Packing halls still stack cartons by hand, shift after shift, and struggle to staff the work. They need a palletizing cell: a six-axis collaborative arm on a pedestal, with a vacuum gripper, standing between two pallets. One is filled while a truck takes the other away. People walk past without a fence.

The operator runs the cell and repairs it with its own fitters. They must be able to change wearing parts and a failed joint on site with hand tools, from a small stock of spares. The hall is dusty with cardboard lint. It has a concrete floor, 230 V single-phase mains and compressed air at 5.5 bar.

Other grippers must fit the tool face, ISO 9409-1-80-6-M8. The arm must also fit existing stands, with six M10 bolts on a 210 mm circle and two 8 mm dowels.

The maker builds automation machines. It has machining, sheet-metal, welding and assembly shops, and regular suppliers of castings, forgings, mouldings, extrusions, coatings, electronics, drives and pneumatics.

| Need | Target or limit |
|---|---|
| Volume | 400 cells a year |
| Payload at the tool face, gripper included | 20 kg |
| Cartons | 390 × 310 × 185 mm, up to 14 kg; some boxes only 200 mm wide |
| Pallets | 1100 × 1100 × 150 mm, 900 mm apart, stacked to 1600 mm above the floor |
| Rate | 6 cartons a minute |
| Placing | within 3 mm |
| Floor space between the pallets | 850 × 1700 mm |
| Mass of the cell | 300 kg |
| Arm's supply | 48 V, 750 W on average |
| Electric power fails | carton stays held; it sinks 100 mm at most |
| Arm's protection | IP54, 0 to 40 °C |
| Safety | ISO 10218-2 |

---

**1. The lowest far carton sets the arm and the column**

The hardest place is the far corner of the bottom layer. With the gripper set 160 mm off the tool's axis, that axis must reach about 1320 mm from the column. The wrist is then 648 mm above the floor.

I put the shoulder at 1636 mm, on a 1400 mm pedestal, with links of 862 and 728.7 mm. They reach √(1591² − 988²) = 1247 mm at that height. The 159 mm wrist link and the 201 mm side offset make it 1420 mm, so 100 mm is spare.

- A pedestal 400 mm taller would reach only about 960 mm down there.
- One 400 mm lower would put the shoulder below the top of a 1600 mm stack.
- A lifting column would allow a shorter arm, but adds a guided axis for the fitters to maintain. The fixed column already covers both ends of the stack.

**2. Anchors instead of ballast**

Stretched level and loaded, the arm puts an estimated 710 N·m on the shoulder. A loose 250 kg cell, tipping over an edge 0.37 m away, resists with 250 × 9.81 × 0.37 = 907 N·m. That is a factor of 1.3 at most, since the pendant's separate stand is counted in the 250 kg. A factor of 2 needs about 390 kg, over the limit. Six floor anchors, 696 mm apart across the base, do the work instead: as the shoulder's clutch slips, 1090 / 0.72 / 3 = 0.5 kN each, of several they can hold.

The pendant's post has three anchors of its own, set 70 mm deep. On a 150 mm foot plate they would stand only 62 and 97 mm apart and share concrete. Its plate is therefore 370 × 195 mm, and keeps them at least 210 mm, three times their depth, from each other and from the base's anchors.

The base is a folded 5 mm beam, welded to a 6 mm floor plate. The column is 170 mm square tube with a 5 mm wall. Stiffness settles its size: at the shoulder drive's 738 N·m peak its top tilts by enough to move a tool at 1750 mm by 0.5 mm. A 100 mm tube would give 2.7 mm, nearly the whole placing allowance.

**3. Three joint sizes for six axes**

Planetary gearboxes with 3 arcminutes of play would let the tool wander 1.5 mm at full reach. I choose strain wave gears, 101 to 1 as mounted, with frameless motors on hollow shafts so that the wires run through the middle.

| Axis | Load, estimated | Gear rated / peak | Motor, continuous × 101 | Speed |
|---|---|---|---|---|
| Base, shoulder | 710 N·m at the shoulder | 345 / 738 N·m | 828 N·m | 120°/s |
| Elbow | 310 N·m | 178 / 433 N·m | 444 N·m | 150°/s |
| Wrists | 100 N·m | 52 / 107 N·m | 76 N·m | 210°/s |

Motor values are before gear losses; each motor's peak is twice its continuous torque. The elbow's gear at the shoulder would fail, at 433 N·m. The base carries no weight about its axis, but sharing the shoulder's drive saves a spare. Crossed roller bearings of 170, 142 and 90 mm carry the tilting loads; their life is to be tested.

In the structure, 24 radial M5 screws join shoulder and upper arm. The peak torque asks each for 738 / 0.062 / 24 = 496 N of friction in twist, and about 1 kN for the worst one in bending. Its preload of about 8 kN holds 1.2 kN at a friction of 0.15; a clutch blow asks 1.5 kN, so the spigot's share has to be worked out. The thinnest section at the upper arm's root sees 18 MPa, or 54 at a notch, where 6061-T6 bears about 97 in fatigue.

**4. Losing power without losing the carton**

A sprung pin drops between three teeth on each rotor. The toothed ring slips at 10.8 N·m on the base and shoulder, or 1090 N·m at the output. That is above the 710 N·m load and below the gear's momentary 1400 N·m. A fixed ring would pass the whole blow to the gear.

The rotor may turn 120° before a tooth meets the pin, which is 1.2° at the joint. Added over shoulder, elbow and wrist, the gripper sinks up to 68 mm from rest. Lowered at 120°/s and full stretch, 20 kg alone carry 134 J, which the clutch's 380 N·m above the load stop only after 0.35 rad, or 0.6 m; the arm's own moving mass adds to that.

The vacuum valve is normally open, so suction continues without electricity as long as there is air.

**5. A skin that opens for repair**

- Housings are cast in A356 with 4 mm walls, because two round legs blend into one another. Seats and holes are machined afterwards.
- Links are turned from extruded 6061-T6 tube, with turned flanges bonded into both ends. The flanges have the thick wall for threads, and the tube stays light. The bond at the upper arm's root carries about 2 MPa; its creep at 40 °C is to be tested.
- Moulded PC-ABS caps on sponge gaskets uncover each drive board. Rubber bands cover the radial screws.
- Lip seals, O-rings and acetal sliding rings keep grease in and lint out.

**6. Gripping cartons that don't cover the pad**

The foam pad has 36 cells of 26 mm, or 191 cm². At 0.4 bar of vacuum they hold 764 N; a 14 kg carton at 1.5 g needs 206 N. A 1 mm throttle over each cell limits the leak where a narrow box leaves cells open. Lint enters there too, so the vacuum line still needs a filter. The tray's four chambers each have their own tube. The gripper weighs about 4 kg, which leaves room for the carton within 20 kg.

**7. Wires inside, hose outside**

At 48 V, 750 W is 16 A. The bus is sized for 31 A, with a 10 A fuse before the wrists and 1 A before the tool. Data runs on a twisted pair beside it. The 12 mm vacuum hose stays outside, under two hook-and-loop sleeves, where it can be changed without opening a joint. A rotary fitting lets its twist out.

At the ends of the wrists' ranges the hose bends to about 25 mm, and a kink would drop the carton. The control therefore stops each wrist earlier, where the hose reaches its maker's smallest radius; those angles are to be measured on the first cell. Before wrist 1 or 2 makes a whole turn, the control has wrist 3 turn the gripper clear.

**Making, at 400 cells a year**

- Pedestal: S235 sheet and tube, laser cut, folded, sawn, welded and powder coated. The top plate is faced and drilled after welding.
- Joints: 6061-T6 housings and flanges turned and drilled; 42CrMo4 shafts turned, hardened and ground.
- Castings: sent out for T6 treatment before machining.
- Gripper: milled aluminium, partly anodised, with a drilled sieve plate.
- Bought: gears, motors, bearings, seals, solenoids, encoders, force sensor, valves, venturi, enclosure, control box, pendant and scanner.

**Assembly and service**

1. Weld and coat the pedestal, then anchor it. Fit the vacuum unit, cabinets and side covers.
2. Build each shaft with its clutch, and set the slip torque with the nut.
3. Fit stator, shaft, rear flange and board into a cartridge. Slide it into its housing, then add gear and output flange.
4. Bond the links. Join shoulder to upper arm, and the two hand joints, on the bench.
5. Bolt down the foot and build outward, plugging in wires before each cap closes.
6. Fit the gripper and the hose.

For repair, two bands and their radial screws free a joint, and the worn pad peels off. A cap gives access to a board's plugs, but most boards are wider than the opening and come out with their joint's cartridge.

**Check against the brief**

| Target | Verdict |
|---|---|
| 20 kg payload | To be tested once the gears below are settled: at full stretch the shoulder has only 28 N·m left to accelerate, the wrists 7 |
| 14 kg carton | To be tested: 764 N of grip against 206 N, if the cardboard lets 0.4 bar build up |
| 200 mm boxes | To be tested: an estimated 290 N with two rows open, 1.4 times the 206 N where 2 is usual. The arm must grip them half a pitch off centre: five rows take only 4 × 37 + 26 = 174 mm, so one stays open |
| Pallets and stack | Reach met, 1420 mm against 1320; paths round a full stack to be tested |
| 6 a minute | To be tested; a 100° swing takes 0.8 s plus ramps |
| 3 mm placing | To be tested; the column takes 0.5 mm, and the deck, arm and gears add to it |
| 850 × 1700 mm | Met: 752 × about 1540 mm, with pendant cable and gland |
| 300 kg | Met by estimate: 250 kg |
| 48 V, 750 W | 48 V met; average power to be tested |
| Power failure | Not met where the cut stops the compressor too, until the receiver and battery below are added; nor in fast lowering, until the control limits its speed and the battery feeds a braked stop; otherwise to be tested: 68 mm, plus any clutch slip |
| IP54, 0 to 40 °C | To be tested |
| ISO 10218-2 | Not met until the changes below are made; then to be tested on site |
| Tool face and foot | Met: six M8 on 80 mm; six M10 and two 8 mm dowels on 210 mm |
| Repair on site | To be tested: bus wires must lose their plugs to pass a joint's tube; the spares are still to be listed |
| 400 a year | Not shown: capacity for 2400 joints has to be worked out |

Open points, and changes that the model below still needs before release:

- Loads near full reach exceed the gears' rated torque, so gear life needs proof: the cycle's mean torque must be calculated, and larger gears fitted where it is over. The wrists' 100 N·m also exceeds their motors' continuous 76 N·m, so it can't be held for long without larger ones.
- If the air fails, the carton falls, and a power cut may stop the compressor too. A receiver behind a non-return valve must feed the ejector, and a battery the arm, while a pressure switch has the arm set the carton down; both still need sizing and a place.
- The single scanner's view is shaded by cabinets and loaded pallets. More scanners must watch the hidden sides, yet let the arm fill one pallet while a truck fetches the other; their number, places and fields have to be worked out.

design.py (build123d, millimetres) builds the pieces and their assembly, and ends with product, the parts list, where each made piece names the folder of its shop programs. Its other words: bodies: what moves as one, the first standing still; joins: how the copies of a body hold; joints: a tree, each at 0 in the pose drawn; stops: copies that meet at the end of a range; couples: gears, screws, belts and cables; order: each copy with the way it comes from, and how far; show: about six seconds of the product at work; stands: false if it is held, hung or bolted down; mounted: what a wall, door or bench holds; beside: lies by the product; yearly: how many are made in a year; spec: the ratings, loads, sizes and flows of such a product; drives: what moves each axis; tools: tool points with their payload; harnesses: wires and cables with their ends, holds and runs, cut to length. Part 1 of 5:

FILE: design.py
"""Palletizing cell: a six-axis collaborative arm on a pedestal, with a vacuum gripper."""

from collections import namedtuple
from dataclasses import dataclass
from functools import cache
from math import cos, radians, sin, tan

from build123d import *


# ---------------------------------------------------------------- axes and pose
COLUMN_TOP = 1400
SHOULDER_HEIGHT, UPPER_ARM, FOREARM = 236.3, 862, 728.7
WRIST_OFFSET, WRIST_LINK, TOOL_LINK = 201, 159.3, 154.3
UPPER_OFFSET = 260  # the upper arm's tube beside the base axis
FORE_OFFSET = WRIST_OFFSET - WRIST_LINK
SWING, UPPER_DROP, FORE_DROP, TOOL_TURN = 190, 35, 42.5, -20
ELBOW_RANGE = 160  # each way from straight: beyond it the wrist meets the upper arm
TWO_TURNS = [-360, 360]
HOSE_UNWOUND = 270  # the joint allows wrist 3 a whole turn each way from here, where the hose hangs free; the control stops it earlier, before the hose kinks
# The gripper stands off the tool's axis. Wrist 3 turns it away from the forearm to let wrist 1 go right round, and away from the wrist for wrist 2.
GRIPPER_CLEAR = {"wrist 1": SWING - TOOL_TURN - 90, "wrist 2": SWING - TOOL_TURN}
PAYLOAD, RATIO = 20, 101  # 202 teeth in the circular spline, which is the output, and 200 on the flexspline

# ---------------------------------------------------------------- screws
# Those of the arm are class 12.9, countersunk and button heads 10.9. All get thread locker, which also seals their holes.
# On the caps' screws it is a dry nylon patch, which doesn't craze PC-ABS; they are tightened to 0.12 N m.
PITCH = {2: 0.4, 2.5: 0.45, 3: 0.5, 4: 0.7, 5: 0.8, 6: 1, 8: 1.25, 10: 1.5, 12: 1.75}
CLEAR = {2: 2.4, 2.5: 2.9, 3: 3.4, 4: 4.5, 5: 5.5, 6: 6.6, 8: 9, 10: 11, 12: 13.5}
HEAD = {2: 3.8, 2.5: 4.5, 3: 5.5, 4: 7, 5: 8.5, 6: 10, 8: 13, 10: 16, 12: 18}  # ISO 4762
KEY = {2: 1.5, 2.5: 2, 3: 2.5, 4: 3, 5: 4, 6: 5, 8: 6, 10: 8, 12: 10}
LOW_KEY = {3: 2, 4: 2.5, 5: 3, 6: 4}  # ISO 10642 and ISO 7380
SUNK_HEAD, SUNK_BY = 2.24, 0.3
G14, G14_PITCH, G12, G12_PITCH = 13.16, 1.337, 20.96, 1.814  # G1/4 and G1/2 pipe threads

# ---------------------------------------------------------------- the arm's skin
WALL, LEDGE, THROAT = 4, 6, 4  # cast wall, the ledge under a cap, the inner corner's blend
SEAM, BAND, PORT_WALL = 1, 1.5, 7
RING_SEAT, RING_LIP = 0.7, 1.8  # the sliding ring at each seam lies on a lip of the housing
RING_GROOVE, RING_TONGUE, RING_PIN, RING_PIN_L, RING_PIN_OUT, RING_PINS_AT = 3, 3.5, 1.5, 6, 2, (90, 270)
CAP_WALL, CAP_FLOOR, GASKET, GASKET_SET = 2.5, 2, 2, 1.25
CAP_STOP = 5.4  # under each screw a collar stands through the foam gasket on the housing, and sets its squeeze
GATE_RIB, GATE_REACH, GATE_D = 2.4, 8, 2.2  # a rib leads from a screw's boss to the gate, clear of the gasket
PLAY, MIDDLE_PLAY, WIDE_PLAY = 0.02, 0.045, 0.06  # a side, off pilots: under 60 across, under 100, and larger
RING_GRIP, BAND_GRIP, BAND_LIP = 0.1, 0.4, 0.45  # the lip presses 0.3 on the sliding ring


@dataclass(frozen=True)
class Port:
    """A socket that takes an output flange or a tube. Its radial screws lie under a rubber band."""
    r: float
    depth: float
    screw: int
    length: int
    count: int
    band: float
    row: float  # the screws from its face

    @property
    def bore(self):
        return self.r - PORT_WALL

    @property
    def spigot(self):
        return self.bore - pilot_play(2 * self.bore)


# Enough screws that their friction alone carries the drive's peak moment
PORT_190, PORT_156 = Port(95, 17, 5, 14, 24, 15, 8), Port(78, 15, 5, 14, 16, 15, 7.5)
PORT_138, PORT_122, PORT_104 = Port(69, 20, 5, 14, 24, 15, 8), Port(61, 20, 5, 14, 16, 15, 8), Port(52, 11, 4, 12, 12, 13, 6.5)


@dataclass(frozen=True)
class Elbow:
    """A housing: it rises along z from its seam and turns toward +x into a port. A slanted cap covers its outer corner."""
    r: float
    port: Port
    rise: float  # seam to the port's axis
    reach: float  # own axis to the port's face
    hood: bool  # square-shouldered with a flat lid; else round with a domed cap
    cut: float  # the cap's face from where the axes cross
    window: tuple  # middle and half axes of the opening under the cap
    screws: int = 3  # of the cap


FOOT_H, FOOT_R, FOOT_RIM, FOOT_PCD, FOOT_SEAT, FOOT_POCKET, FOOT_BOLTS = 95, 122.5, 14, 210, 18, 18, range(30, 360, 60)
POCKET_FLARE = 40  # each flank of a bolt's pocket, so that it cuts an arch into the cone
FOOT_TURN, FOOT_DOWEL, SOCKET_Z, SOCKET_R, SOCKET_SPOT, SOCKET_THREAD = -45, 8, 38, 102, 19, 20  # the spot face takes a 25 mm box spanner
DOWELS_AT, DOWEL_PLAY, DOWEL_SLOT, DOWEL_DEPTH = (60, 240), 0.03, 12, 10  # the foot slips over one dowel with a hole, over the other with a slot
FOOT_LEDGE, FOOT_BORE, TIE_R, TIE_T = 26, 74, 52, 2  # the wire bracket in the foot
LIGHT_Z, LIGHT_R, STRIP_Z, STRIP_W, STRIP_R = 66, 96, 68, 8, 91
WRIST_REACH, ELBOW_RISE = 68, 120
WRIST_RISE = WRIST_LINK - WRIST_REACH - SEAM
BASE = Elbow(95, PORT_190, SHOULDER_HEIGHT - FOOT_H - SEAM, 113, True, 60, (3, 74, 66), 5)  # five screws hold its wide, flat lid on the gasket
SHOULDER = Elbow(95, PORT_138, UPPER_OFFSET - BASE.reach - SEAM, 113, False, 48, (-20, 56, 52))
ELBOW = Elbow(78, PORT_138, ELBOW_RISE, 96, False, 41, (-7, 51, 46))
BEND = Elbow(78, PORT_122, UPPER_OFFSET - FORE_OFFSET - ELBOW_RISE - SEAM, 104, False, 35, (-13, 54, 47))
WRIST = Elbow(52, PORT_104, WRIST_RISE, WRIST_REACH, False, 32, (0, 31, 29))
HAND = Elbow(52, PORT_104, WRIST_RISE, WRIST_REACH, True, 33, (0, 37, 35))
HOOD_SLANT, DOME_SLANT, LID_H, LID_BLEND, LID_ROOT, LID_RIM = 20, 45, 7, 3, 1.5, 1

TUBE_COLLAR = 20  # each end is cylindrical up to a crease, where the waist starts
TUBE_END_WALL = 8  # takes the radial threads
# Each link is an extruded tube, turned to its waist, with a turned flange bonded into each end. One seam lies in a crease, the other under the sleeve
TUBE_LAP, LAP_WALL, BOND_GAP, BORED = 30, 4, 0.1, 150
TUBE_ARCS = 9  # a tube's flank is drawn as a chain of arcs
Seat = namedtuple("Seat", "z r relief depth")  # a tube's end: its place, its seat's radius, and the radius and depth to which it is bored behind that
Tube = namedtuple("Tube", "first last length waist bore seats")  # waist: (place along it, radius)
UPPER_L, FORE_L = UPPER_ARM - SHOULDER.reach - ELBOW.reach, FOREARM - BEND.reach - WRIST.reach
UPPER_TUBE = Tube(PORT_138, PORT_138, UPPER_L, ((0.3, 65), (0.7, 65)), 120, (Seat(140, 61, 60.5, 32), Seat(UPPER_L - TUBE_COLLAR, 63, 60.5, BORED)))
FORE_TUBE = Tube(PORT_122, PORT_104, FORE_L, ((0.1, 57), (0.25, 54), (0.7, 50)), 90, (Seat(TUBE_COLLAR, 52, 49, BORED), Seat(515, 46, 45.5, 32)))
TIE_MOUNT_R, TIE_MOUNT_Z, TIE_MOUNT_W = 43, 32, 19  # in the forearm's first flange; the radius is that of its bridge

# ---------------------------------------------------------------- the joints' insides
BEARING_W, WASHER_H, WASHER_T, RETAINER_T, FLANGE_T, FLANGE_SPIGOT, JOURNAL_FIT = 7, 1, 0.4, 2, 8, 2, 0.005
LINING_T, LINING_COLLAR, CLUTCH_PLAY, BRAKE_TEETH, MAGNET_STOP = 1, 1, 0.15, 3, 2
NUT_T, NUT_GAP, NUT_PITCH, NUT_TRAVEL, NUT_HOLES, NUT_HOLE = 3.5, 1, 1, 2, 4, 2
WASHER_FREE, SPRING_DISCS, DISC_LAND, SPRING_BITE = 2, 5, 0.5, 0.1
SOLENOID_D, SOLENOID_L, SOLENOID_NOSE, SOLENOID_PITCH, PIN_D, PIN_OUT, PIN_STROKE, ARMATURE_D = 13, 18, 8, 1, 5, 7.5, 4, 7
SOLENOID_AT, POSTS_AT, FLANGE_SCREWS_AT, SET_SCREWS_AT = 105, (0, 50, 200, 310), (25, 145, 215, 335), (10, 140)
STANDOFF, BOARD_T, BUSH_L, CAM_GRIP, BRIM_SCREWS, OUTPUT_SCREWS = 7, 1.6, 10, 5, 12, 16
TUBE_WALL, TUBE_STEP, TUBE_HEAD, TUBE_HEAD_T, TUBE_GRIP, TUBE_PLAY, ENCODER_PLAY = 2, 1, 1.5, 1, 0.02, 0.02, 0.01  # fits are a side
POINT_SCREW_L, POINT_TIP, POINT_HOLE = 5, 0.75, 2  # ISO 4027 M3
ENCODER_T, ENCODER_GAP, ENCODER_HUB, ENCODER_HUB_WALL, SET_GROOVE, SET_SCREW_Z, OUTPUT_SET_AT = 2, 1.3, 5, 4, 0.5, 2.9, 8.5
EDGE_BUSH_L, EDGE_BUSH_LIP, EDGE_BUSH_WALL, TIE_BAR_W = 6, 1.5, 0.8, 5
O_RING_GROOVE = {1: (1.5, 0.75), 2: (2.5, 1.55)}  # by the cord: width and depth
HEAT_BLOCK_T, HEAT_BLOCK_W, HEAT_PAD, HEAT_SCREWS = 4, 9, (21, 8, 3), ((-18, -45), (18, -45))

# The slip clutch sits on a step of the shaft that has two flats. room: from stator to rear flange. pin: the radius at which the brake's pin meets a tooth.
Clutch = namedtuple("Clutch", "step flats face t room pin root tip blend")
# What sits on the rotor's rear end. The two larger joints share it. waves: of the front bearing's washer. legs: middle and turn of each half bridge under the board.
Rear = namedtuple("Rear", "name journal waves bore tube tube_seat clutch nose_seal code reader board posts pillar tie slot leads_at leads_t pegs plugs legs")
LARGE = Rear("large", 30, 4, 25, 22, 8, Clutch(35, 32, 46, 2, 20.5, 45, 9, 2, 3), (28, 35, 4), 56, 24.3, 56, 46, 40, 20, 14, 232, 6,
             [(-10.9, -39.2), (10.9, -39.2)], {"in": (39, -16), "out": (39, 19), "fused": (17, 33), "motor": (0, -36), "brake": (5, 48)},
             {"U": ((-18, -36.5), 90), "V": ((0, -49.5), 180), "W": ((18, -36.5), 90)})
SMALL = Rear("small", 20, 3, 16, 14, 5, Clutch(24, 22, 32, 1.5, 17, 26.5, 6, 1.5, 2), (18, 24, 3), 34.5, 13.5, 38, 34, 30, 15, 10, 255, 3,
             [], {"in": (28, -11), "out": (27.5, 13), "fused": (14, 20), "motor": (4, -23), "brake": (9, 30)},
             {"U": ((-6, -20), 270), "V": ((6.5, -31), 180), "W": ((14, -20), 270)})
# Supply and RS-485, from joint to joint
LARGE_BUS = dict(enumerate(("+48V",) * 4 + ("A",) + ("GND",) * 4 + ("B",), 1))
SMALL_BUS = dict(enumerate(("+48V",) * 2 + ("A",) + ("GND",) * 2 + ("B",), 1))
TOOL_BUS = dict(enumerate(("+48V", "GND", "A", "B"), 1))
BUS_AMPS, WRIST_FUSE, TOOL_FUSE, FUSED_AT = 31, 10, 1, ("elbow", "wrist 3")
Gear = namedtuple("Gear", "d pcd screw length teeth_d spline_d spline_pcd spline_w out_screw out_length race_d race_w brim rated peak grams")
Motor = namedtuple("Motor", "d stack heads gap_d bore rim torque amps rpm grams")
Spring = namedtuple("Spring", "newtons t free height")
ORing = namedtuple("ORing", "bore cord")


class Drive:
    """One size of joint. z runs from the housing's seam into the housing."""

    def __init__(self, size, port, gear, motor, spring, rear, recess, clamp, boss, seal, cam_pcd, cam_screw, brim_ring, spline_ring):
        self.size, self.port, self.gear, self.motor, self.spring, self.rear = size, port, gear, motor, spring, rear
        self.boss, self.seal, self.cam_pcd, self.cam_screw, self.brim_ring, self.spline_ring = boss, seal, cam_pcd, cam_screw, brim_ring, spline_ring
        self.front = -recess  # the circular spline's face
        self.race = self.front + gear.spline_w + 1
        self.seat = self.race + gear.race_w + gear.brim
        self.shoulder = self.seat + clamp
        self.floor = self.seat + seal[2] + 1
        self.stack = self.floor + 1 + motor.heads
        self.leads = self.stack + motor.stack + motor.heads - 4
        self.flange = self.stack + motor.stack + rear.clutch.room
        self.nut = self.flange - RETAINER_T - NUT_GAP - NUT_T
        self.star = self.nut - 2 * rear.clutch.t - LINING_T
        self.pack = self.star - LINING_T - rear.clutch.t
        self.collar = self.pack - spring.height  # the springs' seat, just inside the magnet ring
        self.board = self.flange + FLANGE_T + STANDOFF
        self.washer = self.front - BEARING_W - WASHER_H
        self.pocket = self.washer - rear.nose_seal[2]
        self.nose = self.pocket - rear.tube_seat
        self.code = self.board + BOARD_T + ENCODER_GAP  # the wire tube's shoulder under the output encoder
        self.tail = self.code + ENCODER_T + ENCODER_HUB
        self.can = motor.d / 2 + 8
        self.can_screws = self.can - 3.5


# Each clutch is run in, then set by its nut against a torque wrench to slip at 10.8, 6 and 1.5 N m. At the joints that is 1090, 600 and 150 N m:
# one and a half to two times the 710, 310 and 100 N m of the loaded arm, and under the gears' momentary 1400, 840 and 190 N m.
# The springs are drawn as set for a friction of 0.3. They work on the flat of their curve: 0.2 of wear costs less than a tenth.
SIZE_40 = Drive(40, PORT_190, Gear(170, 158, 6, 50, 102, 135, 122, 17, 8, 40, 144, 26, 4, 345, 738, 5100),
                Motor(115, 50, 6.5, 87, 72, 2.8, 8.2, 33, 2020, 2150), Spring(890, 1, 10.5, 8.2), LARGE, 7, 8, 14, (50, 72, 8), 40, 4, ORing(145, 2), ORing(106, 2))
SIZE_32 = Drive(32, PORT_156, Gear(142, 132, 5, 40, 82, 110, 100, 14, 6, 35, 120, 22, 3, 178, 433, 2970),
                Motor(100, 30, 6, 75, 62, 2.5, 4.4, 22, 2525, 1250), Spring(490, 0.8, 9.5, 7.6), LARGE, 6, 6, 12, (50, 72, 8), 40, 4, ORing(120, 2), ORing(86, 2))
SIZE_20 = Drive(20, PORT_104, Gear(90, 84, 3, 25, 51, 70, 62, 8, 3, 20, 76, 14, 2.5, 52, 107, 810),
                Motor(60, 16, 4.5, 43, 33, 1.8, 0.75, 7, 3535, 270), Spring(180, 0.5, 6, 4.6), SMALL, 4, 3.5, 8, (32, 47, 7), 26, 2.5, ORing(77, 1), ORing(54, 1))
DRIVES = (SIZE_40, SIZE_32, SIZE_20)

# ---------------------------------------------------------------- tool end: ISO 9409-1-80-6-M8
TOOL_L = TOOL_LINK - WRIST_RISE - SEAM
TOOL_R, TOOL_T, TOOL_PCD, TOOL_RECESS, TOOL_RECESS_H, TOOL_DOWEL = 50, 11, 80, 50, 6.5, 8
TOOL_WEB, TOOL_WEB_T, TOOL_BOARD_R, TOOL_POSTS, TOOL_SOCKET_Z, TOOL_BORE = 36, 6, 39, 35, 21, 12
SENSOR_R, SENSOR_PCD, SENSOR_OUT_PCD, SENSOR_SCREWS, SENSOR_PILOT, SENSOR_SEAT = 31, 52, 36, 8, 20, 2
TOOL_PLUGS = {"in": (-27, 0), "tool": (13, 0), "sensor": (0, -25)}
TOOL_PINS = dict(enumerate(("AI2", "AI3", "DI1", "DI0", "+24V", "DO1", "DO0", "GND"), 1))
SENSOR_PINS = dict(enumerate(("+3V3", "GND", "SCK", "MISO", "MOSI", "CS"), 1))
SENSOR_T = TOOL_L - TOOL_T - TOOL_WEB - TOOL_WEB_T

# ---------------------------------------------------------------- gripper
OFFSET_L, OFFSET_T = 160, 12
BOSS_H, BOSS_SHANK, BOSS_BORE, BOSS_GRIP = 5, 20, 12, 0.025
MANIFOLD_AF, MANIFOLD_H, MANIFOLD_PCD, MANIFOLD_BORE, MANIFOLD_SUNK = 60, 90, 44, 20, 5.5
MANIFOLD_PORTS, MANIFOLD_RING = (30, 150, 210, 330), ORing(24, 2)
MANIFOLD_INLET, MANIFOLD_INLET_Z = 30, 70  # the hose comes in over the first port
BRACKET, TRAY, TRAY_R, PAD_T = (190, 220, 17), (240, 270, 20), 20, 20
TRAY_SCREWS = [(83, 0), (0, 98), (-83, 0), (0, -98)]
BRACKET_SKIN, BRACKET_RIM, BRACKET_HUB, BRACKET_RIB, PORT_BOSS, POCKET_R = 2.5, 3, 30, 14, 20, 9
# The tray has four chambers, each with its own port. A sieve plate shuts them, with a throttle hole over each cell of the foam pad
TRAY_WALL, TRAY_SKIN, TRAY_RIB, SIEVE_T, SIEVE_RIM, SIEVE_PLAY = 6, 2.5, 10, 2, 2, 0.3
ZONE_PORT, ZONE_BORE, ZONE_RING = (72, 86), 8, ORing(18, 2)
CELL_D, CELL_PITCH, CELLS, THROTTLE_D = 26, (37, 42), (6, 6), 1  # 190 cm2: 760 N at 0.4 bar under the room's air, a vacuum that holds with a row of cells open
ROTARY_L = 36  # the hose's end turns in its fitting
HOSE_PASSAGE = 7.5  # through the straight fittings of the hose
FITTING_L, AIR_TUBE, HOSE_D = 20, 8, 12
PushElbow = namedtuple("PushElbow", "body height reach bore")
ELBOW_8, ELBOW_12 = PushElbow(15, 15.5, 23.5, 5.6), PushElbow(21, 17.5, 30, 8.4)
SLEEVE_T, UPPER_SLEEVE, FORE_SLEEVE = 2.5, (110, 190), (440, 535)
UPPER_TAPE, FORE_TAPE, TAPE_SLANT = 600, 110, 40  # hook-and-loop tape at both ends of the elbow loop

# ---------------------------------------------------------------- pedestal
BASE_FRONT, BASE_L, BASE_W, FLOOR_T = -600, 1300, 740, 6
DECK, BEAM_W, BEAM_T, END_T = 120, 310, 5, 4
SKIRT_X, SKIRT_H, COVER_T, COVER_LIP = 325, 55, 2, 26
BASE_Y, COVER_SCREW_X, COVER_SCREWS = BASE_FRONT + BASE_L / 2, 137, (-610, -305, 0, 305, 610)  # from the base's middle
ANCHOR_X, ANCHORS = 348, (-590, 0, 590)
PALLET_SENSORS, PALLET_SENSOR_Z = (470, -480), 33  # they look at the pallet's corner blocks
PALLET_SENSOR_L, SENSOR_PLUG_D, SENSOR_PLUG_L = 50, 12, 10  # its M12 connector passes hole and nut
RIB_T, RIB_ROOM, RIBS_AT = 6, 6, (-40, 40)  # from the beam out to the middle anchors
END_SET, END_GLAND, END_GROMMET, GLAND_THREAD, GLAND_H, GLAND_BORE = 4, (80, 40), (0, 45), 16, 23, 7.4
GUIDE_H, GUIDE_T, GUIDE_NOSE, GUIDE_HOOK = 25, 6, 75, 38
PLATE_T, SEAT, SEAT_BOLTS = 12, (250, 320), [(x, y) for x in (-107, 107) for y in (-135, 0, 135)]
COLUMN_W, COLUMN_WALL, COLUMN_R, TOP_R = 170, 5, 12, 125
COLUMN_Z = DECK + 2 * PLATE_T
TOP_T, DOWEL_GRIP = PLATE_T - 1, 0.01  # the top plate is faced, and then drilled, on the welded column
COLUMN_L = COLUMN_TOP - TOP_T - COLUMN_Z
DUCT_X, DUCT_W, DUCT_D, DUCT_LIP, DUCT_Z, DUCT_SCREWS = -33, 40, 16, 20, (520, 1380), (565, 1320)
PLINTH_W, PLINTH_H, PLINTH_L, PLINTH_T, LUG_X, LUG_Y, LUG_T = 60, 40, 256, 5, 118, 150, 3
CABINET, CABINET_AT = (210, 400, 400), (0, -390, DECK + PLINTH_H)
CONTROL, CONTROL_AT = (212, 370, 425), (0, 345, DECK + PLINTH_H)
FILTER_W, FILTER_T, FILTER_X, FILTER_Z, FILTER_PEG = 145, 10, 20, 330, 6  # on both sides of the control box
SWITCH_AT, LOCK_AT = (105, 310), (-150, 200)  # on the cabinet's door
GROMMET_D, HOSE_CLIP_Y, HOSE_CLIP_Z, CLIP_EYE = 24, 45, 1250, 26
VALVE_X, HANDLE_Y = -62, -50
AIR_AT, AIR_SCREWS = (25, -195, 850), [(42, z) for z in (-25, 25)]
COIL_R, COIL_AT, PEG_D, PEG_L = 150, (0, -140, 330), 12, 90
POST_W, POST_WALL, POST_Y, POST_TOP, POST_FOOT, PANEL_T = 60, 3, -680, 1364, ((-185, 185), (-120, 75)), 4
POST_ANCHORS = ((-160, 45), (0, -95), (160, 45))  # 210 mm or more from each other and from the base's: three times their depth
PANEL_X, PANEL_Z = (-30, 190), (1040, 1400)
PENDANT, PENDANT_AT = (330, 50, 250), (65, 1355)
PENDANT_SCREWS, BUTTON_SCREWS = [(x, -20) for x in (0, 100)], [(0, z) for z in (-55, 55)]
BUTTONS, BUTTONS_AT = (75, 60, 150), (125, 1120)
# The glands in the cabinet's floor: x, y and the cable's diameter. Their domes are inside, where a spanner reaches them
GLANDS = {"Scanner cable": (40, -60, 6), "Button cable": (0, -60, 4.8), "Lamp cable": (-40, -60, 4.5), "Pallet sensor 4": (-40, -20, 4.5),
          "Pallet sensor 2": (40, -20, 4.5), "Pallet sensor 1": (40, 20, 4.5), "Pallet sensor 3": (-40, 20, 4.5), "Cell signals": (0, 20, 8.7),
          "Base earth": (80, 30, 3.6), "Mains lead": (-40, 60, 7.5), "Control box mains": (0, 60, 7.5)}
VALVE_GLAND = (70, 170, 5.5)  # in its roof
RAIL_AT, RAIL_L, RAIL_SCREW, RAIL_H, BREAKER, BREAKER_Y = (94, 0, 200), 356, 168, 7.5, (70, 36, 90), 100
# The cores of each 24 V cable, by the pins at its unit
FIELD = {"Scanner cable": dict(enumerate(("WARN", "+24V", "RESET", "FAULT", "OSSD1", "OSSD2", "0V", "FE"), 1)),
         "Valve cable": dict(enumerate(("+24V", "BLOW", "0V", "VACUUM", "PRESSURE"), 1)),
         "Button cable": dict(enumerate(("START", "+24V", "LEFT", "RIGHT"), 1)), "Lamp cable": {1: "0V", 2: "BEACON"},
         **{f"Pallet sensor {k}": {1: "+24V", 3: "0V", 4: f"PALLET{k}"} for k in (4, 2, 1, 3)}}
LEVELS = {"+24V": 1, "0V": 2}
SIGNALS = [net for cores in FIELD.values() for net in cores.values() if net not in (*LEVELS, "FE")]
# The row of terminals. Each signal has a three-level block: its front level leads from the clamp below to the one on top, and a bridge joins
# each of the two supply levels all along the row to the feed block. Beyond the partition stand the mains blocks. FE, BOND and both PE grip the rail
TERMINALS = ["FE", *SIGNALS, "FEED", "partition", "BOND", "L", "N", "PE", "PE out"]
TERMINAL, TERMINALS_FROM, LEVEL_PITCH, PARTITION_T, PARTITION_RISE = (54, 6.2, 60), -76, 15, 2, 6
BRIDGE_W, BRIDGE_PIN, BRIDGE_PIN_L, BRIDGE_PITCH = 4, 2, 10, 8
DOOR_EARTH, DOOR_BOSS, RING_TERMINAL_T = (160, 345), 13, 0.8
LOOM_D, LOOM_EYE, LOOM_Z, LOOM_DOOR_Y, LOOM_WALL_X = 9, 14, 250, 146, 4  # the clips at both ends of the door's loop
CABINET_WALL, WALL_TIE_H, WALL_TIES = 1.5, 5, ((20, 345, 90), (-106, 275, 180))  # on its back wall: y, z and turn
HINGES_AT, HINGE_D, HINGE_L, HINGE_LEAF = (70, 330), 10, 25, 12
BASE_EARTH, AIR_WAY, EARTH_WASHER_T = (120, -360), (100, -185), 0.6  # in the deck
CONTROL_GLANDS, GLAND_L, ARM_OUTLET, POST_WAYS = [(x, 0) for x in (-30, 0, 30)], 12, (-110, 70), (45, 1120, 1280)
SCANNER_AT, LAMP_Y = (120, -745, 90), -625

# ---------------------------------------------------------------- vacuum unit: x and y from its middle, z from its floor
VACUUM, VACUUM_AT = (225, 80, 345), (125, -125, 610)
STRAP_W, STRAP_EAR = 60, 24
VACUUM_LUGS = [(x, z) for x in (-100, -65) for z in (-STRAP_EAR / 2, VACUUM[2] + STRAP_EAR / 2)]
CHASSIS_T, CHASSIS_LIP, LIP_SCREW_X, LIP_SCREW_Z = 3, 24, 60, 16
HOSE_PORT, UNION_THREAD, UNION_L, VALVE_SOCKET, SOCKET_L = -15, 22, 24, (-85, 5), 16  # in roof and floor
LEAD_TIE = (-70, 105)  # on the back wall
# The ejector block stands on the floor. Along it lie the outlet, the blow-off valve, the vacuum valve over the venturi, and the inlet
EJECTOR, EJECTOR_X, EJECTOR_SCREWS = (130, 40, 100), 30, [(x, y) for x in (-36, 36) for y in (-14, 14)]
OUTLET_X, BLOW_X, VENTURI_X, INLET_X = -50, -18, 18, 50
GALLERY, AIR_Z, SUCTION_Z, PORT_DEPTH = 10, 83.5, 50, 12  # the two cross holes: compressed air to both valves, and vacuum
VENTURI_D, VENTURI_TOP, NOZZLE_D, SILENCER_D, SILENCER_STUD, SENSOR_L = 18, 66, 2, 28, 8, 30
CAVITY_D, CAVITY_PITCH, CAVITY_THREAD, CAVITY_DEPTH, VALVE_THREAD = 16, 1, 11, 22, 7.5  # of each screw-in valve
VALVE_NOSE, VALVE_SEAT, VALVE_ORIFICE, VALVE_STROKE, PLUNGER_D, PLUNGER_L, COIL_D, COIL_TOP = 30, 19, 4, 1.5, 7, 28, 30, 45
VALVE_POLE, PLUNGER_PLAY = PLUNGER_L + VALVE_STROKE - VALVE_SEAT, 0.05
BLOW_ORIFICE = 2.5  # the blow-off is throttled, to spare the sieve plate's bond
POLE_L, POLE_GAP, PUSH_PIN, PUSH_ARMATURE = 13, 0.2, 3, 15  # the vacuum valve's armature lies over the pole, and pushes the plunger shut by a pin

# ---------------------------------------------------------------- the work
PALLET, PALLET_AT, CARTON = (1100, 1100, 150), (-1005, -5), (390, 310, 185)
CARTONS_AT = ((-658, -405), (-1235, -414))


# ================================================================ helpers
UP, DOWN = (Align.CENTER, Align.CENTER, Align.MIN), (Align.CENTER, Align.CENTER, Align.MAX)
FLIP = Rot(180, 0, 0)
# A hole: its place looks out of the mouth. kind is "drill", "ream" or "tap".
Bore = namedtuple("Bore", "place d depth kind sink pitch", defaults=("drill", 0, 0))


def pilot_play(d):
    return WIDE_PLAY if d >= 100 else MIDDLE_PLAY if d >= 60 else PLAY


def countersink(d):
    return SUNK_HEAD * d + 2 * SUNK_BY


def frame(origin, x, z):
    return Plane(origin=origin, x_dir=x, z_dir=z).location


def polar(r, angle):
    return r * cos(radians(angle)), r * sin(radians(angle))


def spread(count, start=0):
    return [start + 360 * k / count for k in range(count)]


def circle_of(r, angles, z=0, turn=Location()):
    return [Pos(*polar(r, a), z) * turn for a in angles]


def at_points(points, z, turn=Location()):
    return [Pos(*p, z) * turn for p in points]


def corners(x, y):
    return [(x, y), (-x, y), (-x, -y), (x, -y)]


def radial(r, angles, z=0):
    return [Rot(0, 0, a) * Pos(r, 0, z) * Rot(0, 90, 0) for a in angles]


def bores(places, *sizes, **more):
    return [Bore(place, *sizes, **more) for place in places]


def drill(holes):
    """Cuts these holes into the part that is being built."""
    for d, depth, sink in dict.fromkeys((h.d, h.depth, h.sink) for h in holes):
        with Locations(*[h.place * Pos(0, 0, 0.5 * bool(sink)) for h in holes if (h.d, h.depth, h.sink) == (d, depth, sink)]):
            Cylinder(d / 2, depth + 0.5 * bool(sink), align=DOWN, mode=Mode.SUBTRACT)
            if sink:
                Cone(d / 2 - 0.5, sink / 2 + 0.5, (sink - d) / 2 + 1, align=DOWN, mode=Mode.SUBTRACT)


def eased(points, edge=0.4):
    """A turned outline (r, z), anticlockwise, with a lead-in chamfer on each square outside corner."""
    out = []
    for a, b, c in zip(points[-1:] + points[:-1], points, points[1:] + points[:1]):
        u, v = Vector(b) - Vector(a), Vector(c) - Vector(b)
        if b[0] > 0 and u.normalized().cross(v.normalized()).Z > 0.95 and min(u.length, v.length) > 2.2 * edge > 0:
            out += [tuple(Vector(b) - u.normalized() * edge)[:2], tuple(Vector(b) + v.normalized() * edge)[:2]]
        else:
            out.append(b)
    return out


def half(points, place=Location()):
    """The half section of a round piece, to be revolved about z."""
    with BuildSketch(Plane.XZ) as section:
        Polygon(*points, align=None)
    return place * section.sketch


def axis_of(place):
    return Axis(place.position, Plane(place).z_dir)


def ring(inner, outer, low, high, edge=0.3):
    return eased([(inner, low), (outer, low), (outer, high), (inner, high)], edge)


def turned(outline, holes=()):
    with BuildPart() as piece:
        revolve(half(outline), Axis.Z)
        drill(holes)
    return piece.part


def bend_radius(t):
    return t if t < 3 else t + 1


def folded(path, t):
    """The section of a folded sheet, from the corners of its middle line."""
    with BuildSketch() as section:
        with BuildLine():
            FilletPolyline(*path, radius=bend_radius(t) + t / 2)
        trace(line_width=t)
    return section.sketch.clean()


# ================================================================ the arm's skin
@cache
def skin(e, wall=0):
    """A housing's outer body, or with a wall the room inside it: two round legs and the blend between them."""
    r1, r2 = e.r - wall, e.port.r - wall
    x_end, z_start = e.r + THROAT, e.rise - e.port.r - THROAT
    pull, weight = (1, 2.5) if e.hood else (0.9, 1)

    def rail(u, v):
        x, z = r1 * u, e.rise - r2 * u
        return [(x, r1 * v, z_start), (x, r1 * v, z_start + pull * (z - z_start)), (x_end + pull * (x - x_end), r2 * v, z), (x_end, r2 * v, z)]

    thirds = [Face.make_bezier_surface([rail(*polar(1, a - 60)), rail(*polar(2, a)), rail(*polar(1, a + 60))],
                                       [[w, w * weight, w * weight, w] for w in (1, 0.5, 1)]) for a in spread(3, 60)]
    mouth = Face(Wire([f.edges().sort_by(lambda edge: edge.bounding_box().max.Z)[0] for f in thirds]))
    port = Face(Wire([f.edges().sort_by(lambda edge: edge.bounding_box().min.X)[-1] for f in thirds]))
    with BuildPart() as body:
        add(Solid(Shell([*thirds, mouth, port])).fix())
        extrude(mouth, z_start, dir=(0, 0, -1))
        extrude(port, e.reach - x_end, dir=(1, 0, 0))
    return body.part


def side_port(e):
    return frame((e.reach, 0, e.rise), (0, 0, -1), (1, 0, 0))


def cap_place(e, lift=0):
    return Pos(0, 0, e.rise) * Rot(0, -(HOOD_SLANT if e.hood else DOME_SLANT), 0) * Pos(0, 0, e.cut + lift)


def cap_screws(e):
    middle, a, b = e.window
    return [(middle + (a - 1) * cos(radians(t)), (b - 1) * sin(radians(t))) for t in spread(e.screws, 180 / e.screws)]


def window(e):
    """The opening under a cap, with a lug at each screw."""
    with BuildSketch() as opening:
        with Locations((e.window[0], 0)):
            Ellipse(*e.window[1:])
        with Locations(*cap_screws(e)):
            Circle(5.5, mode=Mode.SUBTRACT)
    return opening.sketch


def port_screws(port, r, z=None):
    return radial(r, spread(port.count, 180 / port.count), -port.row if z is None else z)


def port_holes(port, place=Location()):
    return bores([place * p for p in port_screws(port, port.r - BAND)], CLEAR[port.screw], PORT_WALL, sink=countersink(port.screw))


def port_liner(port):
    """The thicker wall that a port is bored into."""
    return [(port.bore - 3, -port.depth - 4), (port.r - 2, -port.depth - 6), (port.r - 2, 0), (port.bore - 3, 0)]


def port_cuts(port):
    socket = [(0, -port.depth), (port.bore, -port.depth), (port.bore, -0.4), (port.bore + 1.4, 1), (0, 1)]
    return socket, ring(port.r - BAND, port.r + 1, -port.band, 1, 0)


def gear_liner(s):
    """The thicker wall round the gear, and the ring that its screws go into."""
    r, back = s.port.r, s.shoulder + s.boss
    return [(s.can + 1, 0), (r - 2, 0), (r - 2, back + 4), (r - 6, back), (s.can + 1, back)]


def ring_groove(s):
    """The inner and the outer wall of the groove that takes the sliding ring's tongue."""
    return s.port.r - RING_LIP - RING_TONGUE, s.port.r - RING_LIP


def ring_pins(s, z, turn=Location()):
    return circle_of(sum(ring_groove(s)) / 2, RING_PINS_AT, z, turn)


def gear_cuts(s):
    r, (inner, outer) = s.gear.d / 2, ring_groove(s)
    groove = [(inner - 1.4, -1), (s.port.r + 1, -1), (s.port.r + 1, RING_SEAT), (outer + 0.4, RING_SEAT), (outer, RING_SEAT + 0.4), (outer, RING_GROOVE), (inner, RING_GROOVE), (inner, 0.4)]
    return [(0, -1), (r + 1.4, -1), (r, 0.4), (r, s.shoulder), (0, s.shoulder)], groove


def gear_screws(s, z):
    return circle_of(s.gear.pcd / 2, spread(BRIM_SCREWS, 180 / BRIM_SCREWS), z, FLIP)


def housing_ends(e, s):
    """Place, liner and machined cuts of a housing's two ends. Without a drive, both ends are ports."""
    first = (Location(), gear_liner(s), gear_cuts(s)) if s else (FLIP, port_liner(PORT_156), port_cuts(PORT_156))
    return first, (side_port(e), port_liner(e.port), port_cuts(e.port))


def housing_holes(e, s):
    first = bores(gear_screws(s, s.shoulder), s.gear.screw, s.boss, "tap") + bores(ring_pins(s, RING_GROOVE, FLIP), RING_PIN, RING_PIN_L - RING_PIN_OUT) if s else port_holes(PORT_156, FLIP)
    return first + port_holes(e.port, side_port(e)) + bores([cap_place(e) * Pos(*p) for p in cap_screws(e)], 3, LEDGE, "tap")


def housing_room(e):
    with BuildPart() as room:
        add(skin(e, WALL))
        split(bisect_by=Plane(cap_place(e, -LEDGE)), keep=Keep.BOTTOM)
    return room.part


def make_housing(e, s=None):
    room = housing_room(e)
    with BuildPart() as housing:
        add(skin(e))
        split(bisect_by=Plane(cap_place(e)), keep=Keep.BOTTOM)
        add(room, mode=Mode.SUBTRACT)
        extrude(cap_place(e, 1) * window(e), -LEDGE - 2, mode=Mode.SUBTRACT)
        for place, liner, cuts in housing_ends(e, s):
            revolve(half(liner, place), axis_of(place))
        for place, liner, cuts in housing_ends(e, s):
            for cut in cuts:
                revolve(half(cut, place), axis_of(place), mode=Mode.SUBTRACT)
        drill(housing_holes(e, s))
    return housing.part


def cap_body(e, wall=0, below=0):
    """The corner that is cut off a housing's skin, standing on z = 0."""
    whole = cap_place(e, GASKET_SET).inverse() * skin(e, wall)
    with BuildPart() as corner:
        add(whole)
        split(bisect_by=Plane.XY.offset(-below), keep=Keep.TOP)
        if e.hood:
            split(bisect_by=Plane.XY.offset(LID_H - wall), keep=Keep.BOTTOM)
            fillet(corner.faces().filter_by(Plane.XY).sort_by(Axis.Z)[-1].edges(), LID_ROOT if wall else LID_BLEND)
        if e.hood and not wall:  # a blunt rim, where the lid would run out to a feather edge
            split(bisect_by=Plane.XY.offset(LID_RIM), keep=Keep.TOP)
            extrude(corner.faces().filter_by(Plane.XY).sort_by(Axis.Z)[0], LID_RIM, dir=(0, 0, -1))
    return corner.part


def cap_gate(e):
    return cap_screws(e)[e.screws // 2][0] + GATE_REACH, 0


def cap_room(e):
    """The hollow of a cap, round its screw bosses and the gate's rib."""
    whole = cap_body(e, CAP_WALL, 1)
    with BuildPart() as room:
        add(whole)
        with Locations(*[(*p, -2) for p in cap_screws(e)]):
            Cone(5, 6, 30, align=UP, mode=Mode.SUBTRACT)
        with BuildSketch(Plane.XY.offset(-2)), Locations(Pos(cap_gate(e)) * Pos(-GATE_REACH / 2, 0)):
            SlotCenterToCenter(GATE_REACH, GATE_RIB)
        extrude(amount=40, taper=-0.6, mode=Mode.SUBTRACT)
    return room.part


def cap_wells(e):
    with BuildPart() as wells:
        for p in cap_screws(e):
            revolve(half([(0, 0), (CLEAR[3] / 2, 0), (CLEAR[3] / 2, CAP_FLOOR), (3.1, CAP_FLOOR), (3.9, 30), (0, 30)], Pos(*p)), axis_of(Pos(*p)))
    return wells.part


def cap_stops(e):
    """The collars under a cap's screws, and the stub of its gate."""
    with BuildPart() as stops:
        with BuildSketch():
            with Locations(*cap_screws(e)):
                Circle(CAP_STOP / 2)
                Circle(CLEAR[3] / 2, mode=Mode.SUBTRACT)
            with Locations(cap_gate(e)):
                Circle(GATE_D / 2)
        extrude(amount=-GASKET_SET)
    return stops.part


def make_cap(e):
    body, room, wells, stops = cap_body(e), cap_room(e), cap_wells(e), cap_stops(e)
    with BuildPart() as cap:
        add(body)
        add(room, mode=Mode.SUBTRACT)
        add(wells, mode=Mode.SUBTRACT)
        add(stops)
    return cap.part


def make_gasket(e):
    rim = cap_body(e).faces().filter_by(Plane.XY).sort_by(Axis.Z)[0]
    with BuildPart() as gasket:
        extrude(rim, GASKET, dir=(0, 0, 1))
        extrude(window(e), GASKET, mode=Mode.SUBTRACT)
        drill(bores([Pos(*p, GASKET) for p in cap_screws(e)], CAP_STOP, GASKET))
    return gasket.part


def band_outline(port):
    inner, outer = port.r - BAND - BAND_GRIP, port.r + 0.3
    return [(inner, -port.band), (outer, -port.band), (outer, -0.6), (outer - 0.7, BAND_LIP), (inner + 0.8, BAND_LIP), (inner, -0.1)]


def make_band(port):
    return turned(band_outline(port))


def slide_ring_outline(s):  # the tongue is pressed against the groove's outer wall, where warmth tightens it; in the cold it shrinks onto the inner
    inner, outer = (wall + RING_GRIP for wall in ring_groove(s))
    face = 0.15 - SEAM
    return [(inner, face), (s.port.r, face), (s.port.r, RING_SEAT), (outer, RING_SEAT), (outer, RING_GROOVE), (inner, RING_GROOVE)]


def slide_ring_holes(s):  # two pins keep it from turning with the band's lip
    return bores(ring_pins(s, RING_GROOVE), RING_PIN + 0.3, RING_PIN_OUT + 0.3)


def make_slide_ring(s):
    return turned(slide_ring_outline(s), slide_ring_holes(s))


def tube_line(t):
    return [(t.first.r, TUBE_COLLAR), *[(r, at * t.length) for at, r in t.waist], (t.last.r, t.length - TUBE_COLLAR)]


def tube_radius(t, z):
    flank = Edge.make_spline([Vector(p) for p in tube_line(t)])
    return flank.find_intersection_points(Axis((0, z, 0), (1, 0, 0)))[0].X


def tube_body(t):
    """The half section of a link's outside, with a spigot at each end."""
    a, b = t.first.spigot, t.last.spigot
    low, high, flank = 1 - t.first.depth, t.length + t.last.depth - 1, tube_line(t)
    with BuildSketch(Plane.XZ) as body:
        with BuildLine():
            Spline(*flank)
            Polyline(flank[-1], (t.last.r, t.length), (b, t.length), (b, high - 0.4), (b - 0.4, high), (0, high),
                     (0, low), (a - 0.4, low), (a, low + 0.4), (a, 0), (t.first.r, 0), flank[0])
        make_face()
    return body.sketch


def link_end(t, k):
    """Of a link's first (0) or last (1) end: the port, where its face lies, the tube's seat, and the way into the link."""
    return (t.last, t.length, t.seats[1], -1) if k else (t.first, 0, t.seats[0], 1)


def tube_mouth(t, k):
    """What is bored out of a tube's end, from its face inward."""
    _, _, seat, inward = link_end(t, k)
    bored = [(seat.r + 0.5, 0), (seat.r, 0.5), (seat.r, TUBE_LAP + 1), (seat.relief, seat.depth), (t.bore / 2, seat.depth + seat.relief - t.bore / 2)]
    return [(r, seat.z + inward * depth) for r, depth in bored]


def make_tube(t):
    low, high = (seat.z for seat in t.seats)
    flank = [(tube_radius(t, z), z) for z in (low + (high - low) * k / (2 * TUBE_ARCS) for k in range(2 * TUBE_ARCS + 1))]
    with BuildPart() as tube:
        with BuildSketch(Plane.XZ):
            with BuildLine():
                for k in range(TUBE_ARCS):
                    ThreePointArc(*flank[2 * k:2 * k + 3])
                Polyline(flank[-1], (0, high), (0, low), flank[0])
            make_face()
        revolve(axis=Axis.Z)
        revolve(half([(0, low), *tube_mouth(t, 0), *tube_mouth(t, 1)[::-1], (0, high)]), Axis.Z, mode=Mode.SUBTRACT)
    return tube.part


def flange_pilot(t, k):
    """From the seam to the tip of the pilot that is bonded into the tube."""
    _, _, seat, inward = link_end(t, k)
    r = seat.r - BOND_GAP
    return [(r, seat.z), (r, seat.z + inward * (TUBE_LAP - 1)), (r - 0.5, seat.z + inward * TUBE_LAP)]


def flange_bore(t, k):
    """From the pilot's tip to the spigot's, where the wall is thick."""
    port, face, seat, inward = link_end(t, k)
    wide, narrow, tip = seat.r - LAP_WALL, port.bore - TUBE_END_WALL, seat.z + inward * TUBE_LAP
    ledge = tip - inward * min(abs(tip - face), BORED)
    return [(wide, tip), (wide, ledge + inward * (wide - narrow)), (narrow, ledge), (narrow, face - inward * (port.depth - 1))]


def flange_holes(t, k):
    port, face, _, _ = link_end(t, k)
    return bores([Pos(0, 0, face) * Rot(180 * k, 0, 0) * p for p in port_screws(port, port.bore)], port.screw, TUBE_END_WALL + 0.5, "tap")


def make_tube_flange(t, k):
    pilot, bore = flange_pilot(t, k), flange_bore(t, k)
    with BuildPart() as flange:
        revolve(tube_body(t), Axis.Z)
        split(bisect_by=Plane.XY.offset(t.seats[k].z), keep=Keep.TOP if k else Keep.BOTTOM)
        revolve(half([(0, pilot[0][1]), *pilot, (0, pilot[-1][1])]), Axis.Z)
        revolve(half([(0, bore[0][1]), *bore, (0, bore[-1][1])]), Axis.Z, mode=Mode.SUBTRACT)
        drill(flange_holes(t, k))
    return flange.part


def foot_outline():
    p = PORT_190
    return eased([(FOOT_BORE, 0), (FOOT_R, 0), (FOOT_R, FOOT_RIM), (LIGHT_R + 2, LIGHT_Z), (p.r - BAND, LIGHT_Z), (p.r - BAND, FOOT_H),
                  (p.bore, FOOT_H), (p.bore, FOOT_H - p.depth), (p.bore - 3, FOOT_H - p.depth), (p.bore - 3, FOOT_LEDGE), (FOOT_BORE, FOOT_LEDGE)])


def foot_bolts(z):
    return circle_of(FOOT_PCD / 2, FOOT_BOLTS, z)


def foot_dowels(z, turn=Location()):
    return circle_of(FOOT_PCD / 2, DOWELS_AT, z, turn)


def dowel_slot():
    with BuildSketch() as slot, PolarLocations(FOOT_PCD / 2, 1, DOWELS_AT[1]):
        SlotOverall(DOWEL_SLOT, FOOT_DOWEL + DOWEL_PLAY)
    return slot.sketch


def bracket_screws(z):
    return circle_of(FOOT_BORE + 5, (-13, 13), z)


def make_wire_bracket():
    with BuildPart() as bracket:
        with BuildSketch():
            with Locations((FOOT_BORE + 1, 0)):
                RectangleRounded(13, 44, 3)
            with Locations((TIE_R + 8, 0)):
                Rectangle(28, 6)
            with Locations((TIE_R - 6, 0)):
                RectangleRounded(5, 11, 2)
        extrude(amount=TIE_T)
        drill(bores(bracket_screws(TIE_T), CLEAR[3], TIE_T))
    return bracket.part


def foot_holes():
    return (bores(foot_bolts(FOOT_SEAT), CLEAR[10], FOOT_SEAT) + bores(foot_dowels(0, FLIP)[:1], FOOT_DOWEL + DOWEL_PLAY, DOWEL_DEPTH, "ream")
            + port_holes(PORT_190, Pos(0, 0, FOOT_H)) + bores(radial(STRIP_R, [0], STRIP_Z + STRIP_W / 2), 6, 7) + bores(bracket_screws(FOOT_LEDGE), 3, 8, "tap"))


def bolt_pocket():
    r, flare = FOOT_POCKET / 2, radians(POCKET_FLARE)
    tip, mouth = FOOT_PCD / 2 - r / sin(flare), FOOT_R + r
    with BuildSketch(Plane.XY.offset(FOOT_SEAT)) as pocket:
        Polygon((tip, 0), *[(mouth, side * (mouth - tip) * tan(flare)) for side in (-1, 1)], align=None)
        fillet(pocket.vertices(), r)
    return pocket.sketch


def socket_thread():
    return Bore(radial(SOCKET_R, [0], SOCKET_Z)[0], SOCKET_THREAD, 18, "tap", pitch=1.5)


def make_foot():
    with BuildPart() as foot:
        revolve(half(foot_outline()), Axis.Z)
        revolve(half(ring(STRIP_R, LIGHT_R, STRIP_Z, STRIP_Z + STRIP_W, 0)), Axis.Z, mode=Mode.SUBTRACT)
        for angle in FOOT_BOLTS:
            extrude(Rot(0, 0, angle) * bolt_pocket(), LIGHT_Z, mode=Mode.SUBTRACT)
        with Locations(socket_thread().place):  # spot face of the cable socket
            Cylinder(SOCKET_SPOT, 30, align=UP, mode=Mode.SUBTRACT)
        extrude(dowel_slot(), DOWEL_DEPTH, mode=Mode.SUBTRACT)
        drill([*foot_holes(), socket_thread()])
    return foot.part

def light_ring_outline():
    bore, top = PORT_190.r - BAND + 0.05, FOOT_H - PORT_190.band
    return [(bore + 0.5, LIGHT_Z), (LIGHT_R, LIGHT_Z), (LIGHT_R, top), (bore, top), (bore, LIGHT_Z + 0.5)]


def make_light_ring():
    return turned(light_ring_outline())


def tool_housing_outline():
    p, web, low = PORT_104, -TOOL_WEB - TOOL_WEB_T, TOOL_T + 0.5 - TOOL_L
    return eased([(TOOL_BORE / 2, web), (SENSOR_R + MIDDLE_PLAY, web), (SENSOR_R + MIDDLE_PLAY, web - SENSOR_SEAT), (p.bore, web - SENSOR_SEAT),
                  (p.bore, low), (p.r - 0.5, low), (p.r - 0.5, -p.band), (p.r - BAND, -p.band), (p.r - BAND, 0),
                  (p.bore, 0), (p.bore, -p.depth), (p.bore - 2, -p.depth), (p.bore - 2, -TOOL_WEB), (TOOL_BORE / 2, -TOOL_WEB)])


def tool_socket_place():
    return radial(PORT_104.r - 0.5, [0], -TOOL_SOCKET_Z)[0]


def sensor_screws(pcd, z, turn=Location()):
    return circle_of(pcd / 2, spread(SENSOR_SCREWS, 180 / SENSOR_SCREWS), z, turn)


def tool_housing_holes():
    return (bores(sensor_screws(SENSOR_PCD, -TOOL_WEB), CLEAR[4], TOOL_WEB_T)
            + bores(circle_of(TOOL_POSTS, spread(3, 60), -TOOL_WEB), 3, TOOL_WEB_T, "tap")
            + port_holes(PORT_104) + [Bore(tool_socket_place(), 8, 9, "tap", pitch=1)])


def make_tool_housing():
    return turned(tool_housing_outline(), tool_housing_holes())


def tool_flange_outline():
    floor, pilot = TOOL_T - TOOL_RECESS_H, SENSOR_PILOT / 2 - PLAY
    return eased([(TOOL_BORE / 2, -SENSOR_SEAT), (pilot, -SENSOR_SEAT), (pilot, 0), (TOOL_R, 0), (TOOL_R, TOOL_T), (TOOL_RECESS / 2, TOOL_T), (TOOL_RECESS / 2, floor), (TOOL_BORE / 2, floor)])


def tool_flange_holes():  # ISO 9409-1-80-6-M8
    return (bores(circle_of(TOOL_PCD / 2, spread(6, 30), TOOL_T), 8, TOOL_T, "tap") + bores(circle_of(TOOL_PCD / 2, [180], TOOL_T), TOOL_DOWEL, TOOL_T, "ream")
            + bores(sensor_screws(SENSOR_OUT_PCD, TOOL_T - TOOL_RECESS_H), CLEAR[4], TOOL_T - TOOL_RECESS_H, sink=countersink(4)))


def make_tool_flange():
    return turned(tool_flange_outline(), tool_flange_holes())


# ================================================================ made pieces of the joints
def motor_housing_outline(s):
    m, seal, top, rim = s.motor, s.seal[1] / 2, s.flange + FLANGE_SPIGOT, s.gear.d / 2 - pilot_play(s.gear.d)
    seat, heads, back = m.d / 2 + 0.03, m.d / 2 - m.rim + 0.7, m.d / 2 + 1.5
    return eased([(seal, s.seat), (rim, s.seat), (rim, s.shoulder), (s.can, s.shoulder), (s.can, top), (back, top), (back, s.stack + m.stack),
                  (seat, s.stack + m.stack), (seat, s.stack), (heads, s.stack), (heads, s.floor), (seal - 3, s.floor), (seal - 3, s.floor - 1), (seal, s.floor - 1)], 0.3)


def motor_housing_holes(s):
    return (bores(gear_screws(s, s.seat), CLEAR[s.gear.screw], s.shoulder - s.seat)
            + bores(circle_of(s.can_screws, FLANGE_SCREWS_AT, s.flange + FLANGE_SPIGOT), 3, 8, "tap"))


def lead_notch(s):
    """The way of the motor's leads past the brake."""
    with BuildSketch() as notch:
        with Locations(Rot(0, 0, s.rear.leads_at) * Pos(s.can, 0)):
            RectangleRounded(23, s.rear.slot, 0.32 * s.rear.slot)
    return notch.sketch


def o_ring_groove(o, face):
    """The half section of an O ring's groove, to both sides of this face."""
    (width, depth), middle = O_RING_GROOVE[o.cord], (o.bore + o.cord) / 2
    return half(ring(middle - width / 2, middle + width / 2, face - depth, face + depth, 0))


def make_motor_housing(s):
    with BuildPart() as can:
        revolve(half(motor_housing_outline(s)), Axis.Z)
        revolve(o_ring_groove(s.brim_ring, s.seat), Axis.Z, mode=Mode.SUBTRACT)
        extrude(Pos(0, 0, s.leads) * lead_notch(s), 30, mode=Mode.SUBTRACT)
        drill(motor_housing_holes(s))
    return can.part


def rotor_shaft_outline(s, unground=0):  # a lip seal runs on each side of the wave generator
    journal, land, nose = (size / 2 + unground for size in (s.rear.journal + 2 * JOURNAL_FIT, s.seal[0], s.rear.nose_seal[0]))
    seat, stop, step, bush = s.motor.bore / 2 - 0.03, s.motor.bore / 2 + MAGNET_STOP, s.rear.clutch.step / 2, s.rear.bore / 2
    first, magnets, last = s.pocket + 0.5, s.stack - 1, s.board - ENCODER_GAP
    return eased([(bush - 0.5, first), (nose - unground - 0.4, first), (nose, first + 0.8), (nose, s.front - BEARING_W), (journal, s.front - BEARING_W), (journal, s.race),
                  (land, s.race), (land, magnets - MAGNET_STOP), (stop, magnets - MAGNET_STOP), (stop, magnets), (seat, magnets), (seat, s.collar), (step, s.collar), (step, s.flange),
                  (journal, s.flange), (journal, last), (bush, last), (bush, last - BUSH_L - 1), (bush - 0.5, last - BUSH_L - 2)])


def shaft_groove(s):
    """Diameter and ends of the groove in which the encoder's set screws bear."""
    screws_at = s.flange + BEARING_W + SET_SCREW_Z
    return s.rear.journal - 2 * SET_GROOVE, screws_at - 1.5, screws_at + 1.5


def flats_start(s):
    return s.pack - NUT_TRAVEL


def thread_end(s):
    return s.nut - NUT_TRAVEL


def cam_screws(s, z):
    return circle_of(s.cam_pcd / 2, spread(4, 45), z, FLIP)


def rotor_shaft_holes(s):
    return bores(cam_screws(s, s.race), s.cam_screw, 9.5, "tap")


def make_rotor_shaft(s):
    c, (d, low, high) = s.rear.clutch, shaft_groove(s)
    with BuildPart() as shaft:
        revolve(half(rotor_shaft_outline(s)), Axis.Z)
        revolve(half(ring(d / 2, c.step / 2 + 1, low, high, 0)), Axis.Z, mode=Mode.SUBTRACT)
        with Locations((0, 0, flats_start(s))), PolarLocations(c.flats / 2, 2, 90):
            Box(3, c.step, s.flange - flats_start(s), align=(Align.MIN, Align.CENTER, Align.MIN), mode=Mode.SUBTRACT)
        drill(rotor_shaft_holes(s))
    return shaft.part


def tube_seat(rear):
    return rear.tube / 2 + 0.25


def output_flange_outline(s):
    tube, seat, pilot, rim = tube_seat(s.rear), s.rear.journal / 2 + 6, s.gear.spline_d / 2 + PLAY, s.port.spigot
    face, seal = -SEAM - s.port.depth, s.rear.nose_seal[1] / 2
    return eased([(tube, s.nose), (seat + 4, s.nose), (seat + 4, face), (rim, face), (rim, -SEAM), (pilot, -SEAM), (pilot, s.front),
                  (seat, s.front), (seat, s.washer), (seal, s.washer), (seal, s.pocket), (tube, s.pocket)])


def output_screws(s, z, turn=FLIP):
    return circle_of(s.gear.spline_pcd / 2, spread(OUTPUT_SCREWS), z, turn)


def output_flange_holes(s):
    p, face = s.port, -SEAM - s.port.depth
    return (bores(output_screws(s, s.front, Location()), CLEAR[s.gear.out_screw], s.front - face)
            + bores(port_screws(p, p.bore, -SEAM - p.row), p.screw, p.length - 2.6, "tap"))


def make_output_flange(s):
    with BuildPart() as flange:
        revolve(half(output_flange_outline(s)), Axis.Z)
        revolve(o_ring_groove(s.spline_ring, s.front), Axis.Z, mode=Mode.SUBTRACT)
        drill(output_flange_holes(s))
    return flange.part


def rear_flange_outline(s):  # its shoulder and the retainer clamp the rear bearing, which takes the wave generator's thrust both ways
    seat, spigot = s.rear.journal / 2 + 6, s.motor.d / 2 + 1.5 - pilot_play(s.motor.d)
    return eased([(seat, 0), (spigot, 0), (spigot, FLANGE_SPIGOT), (s.can, FLANGE_SPIGOT), (s.can, FLANGE_T), (seat - 1.5, FLANGE_T), (seat - 1.5, BEARING_W), (seat, BEARING_W)], 0.3)


def retainer_screws(rear, z):
    return circle_of(rear.journal / 2 + 9.5, spread(3, SOLENOID_AT - 60), z)


def rear_flange_holes(s):
    tapped_m3 = circle_of(s.rear.posts, POSTS_AT, FLANGE_T) + at_points(HEAT_SCREWS, FLANGE_T) * (s.rear is LARGE)
    return (bores(circle_of(s.can_screws, FLANGE_SCREWS_AT, FLANGE_T) + retainer_screws(s.rear, FLANGE_T), CLEAR[3], FLANGE_T) + bores(tapped_m3, 3, FLANGE_T, "tap")
            + bores(circle_of(s.rear.clutch.pin, [SOLENOID_AT], FLANGE_T), SOLENOID_NOSE, FLANGE_T, "tap", pitch=SOLENOID_PITCH))


def make_rear_flange(s):
    with BuildPart() as flange:
        revolve(half(rear_flange_outline(s)), Axis.Z)
        extrude(lead_notch(s), FLANGE_T, mode=Mode.SUBTRACT)
        drill(rear_flange_holes(s))
    return flange.part


def tube_journal(s):
    """Where the wire tube's ground journal begins."""
    return s.board - ENCODER_GAP - BUSH_L - 3


def wire_tube_outline(s, unground=0):  # pressed into the output flange up to its head; its journal runs in the rotor's bush, and its shoulder sets the encoder's gap
    r = s.rear.tube / 2
    bore, seat, body, head = r - TUBE_WALL, tube_seat(s.rear) + TUBE_GRIP + unground, r - TUBE_PLAY + 0.1, s.nose - TUBE_HEAD_T
    journal, hub, lead_in = r - TUBE_PLAY + unground, r - TUBE_STEP - ENCODER_PLAY + unground, r - 0.25
    return [(bore, head), (r + TUBE_HEAD, head), (r + TUBE_HEAD, s.nose), (seat, s.nose), (seat, s.pocket - 0.5), (body, s.pocket + 0.5), (body, tube_journal(s)), (journal, tube_journal(s)),
            (journal, s.code - 1), (lead_in, s.code), (hub, s.code), (hub, s.tail - 0.8), (lead_in - TUBE_STEP, s.tail), (bore, s.tail)]


def wire_tube_holes(s):  # the cone point of the encoder's set screw sits in it
    return bores(radial(s.rear.tube / 2 - TUBE_STEP, [OUTPUT_SET_AT], s.tail - ENCODER_HUB / 2), POINT_HOLE, TUBE_WALL)


def make_wire_tube(s):
    return turned(wire_tube_outline(s), wire_tube_holes(s))


def retainer_holes(rear):
    return bores(retainer_screws(rear, RETAINER_T), 3, RETAINER_T, "tap")


def make_retainer(rear):
    return turned(ring(rear.journal / 2 + 4.7, rear.journal / 2 + 13, 0, RETAINER_T, 0), retainer_holes(rear))


def make_toothed_ring(rear):  # its long, tapered teeth are the springs that take the pin's blow
    c = rear.clutch
    tooth = [(c.step / 2, c.root / 2), (c.face / 2, c.root / 2), (c.pin + 1.5, c.tip / 2)]
    with BuildPart() as star:
        with BuildSketch() as outline:
            Circle(c.face / 2)
            with PolarLocations(0, BRAKE_TEETH):
                Polygon(*[(x, -y) for x, y in tooth], *tooth[::-1], align=None)
            offset(amount=c.blend)
            offset(amount=-c.blend)
            Circle(c.step / 2 + LINING_COLLAR + CLUTCH_PLAY, mode=Mode.SUBTRACT)
        extrude(outline.sketch, c.t)
    return star.part
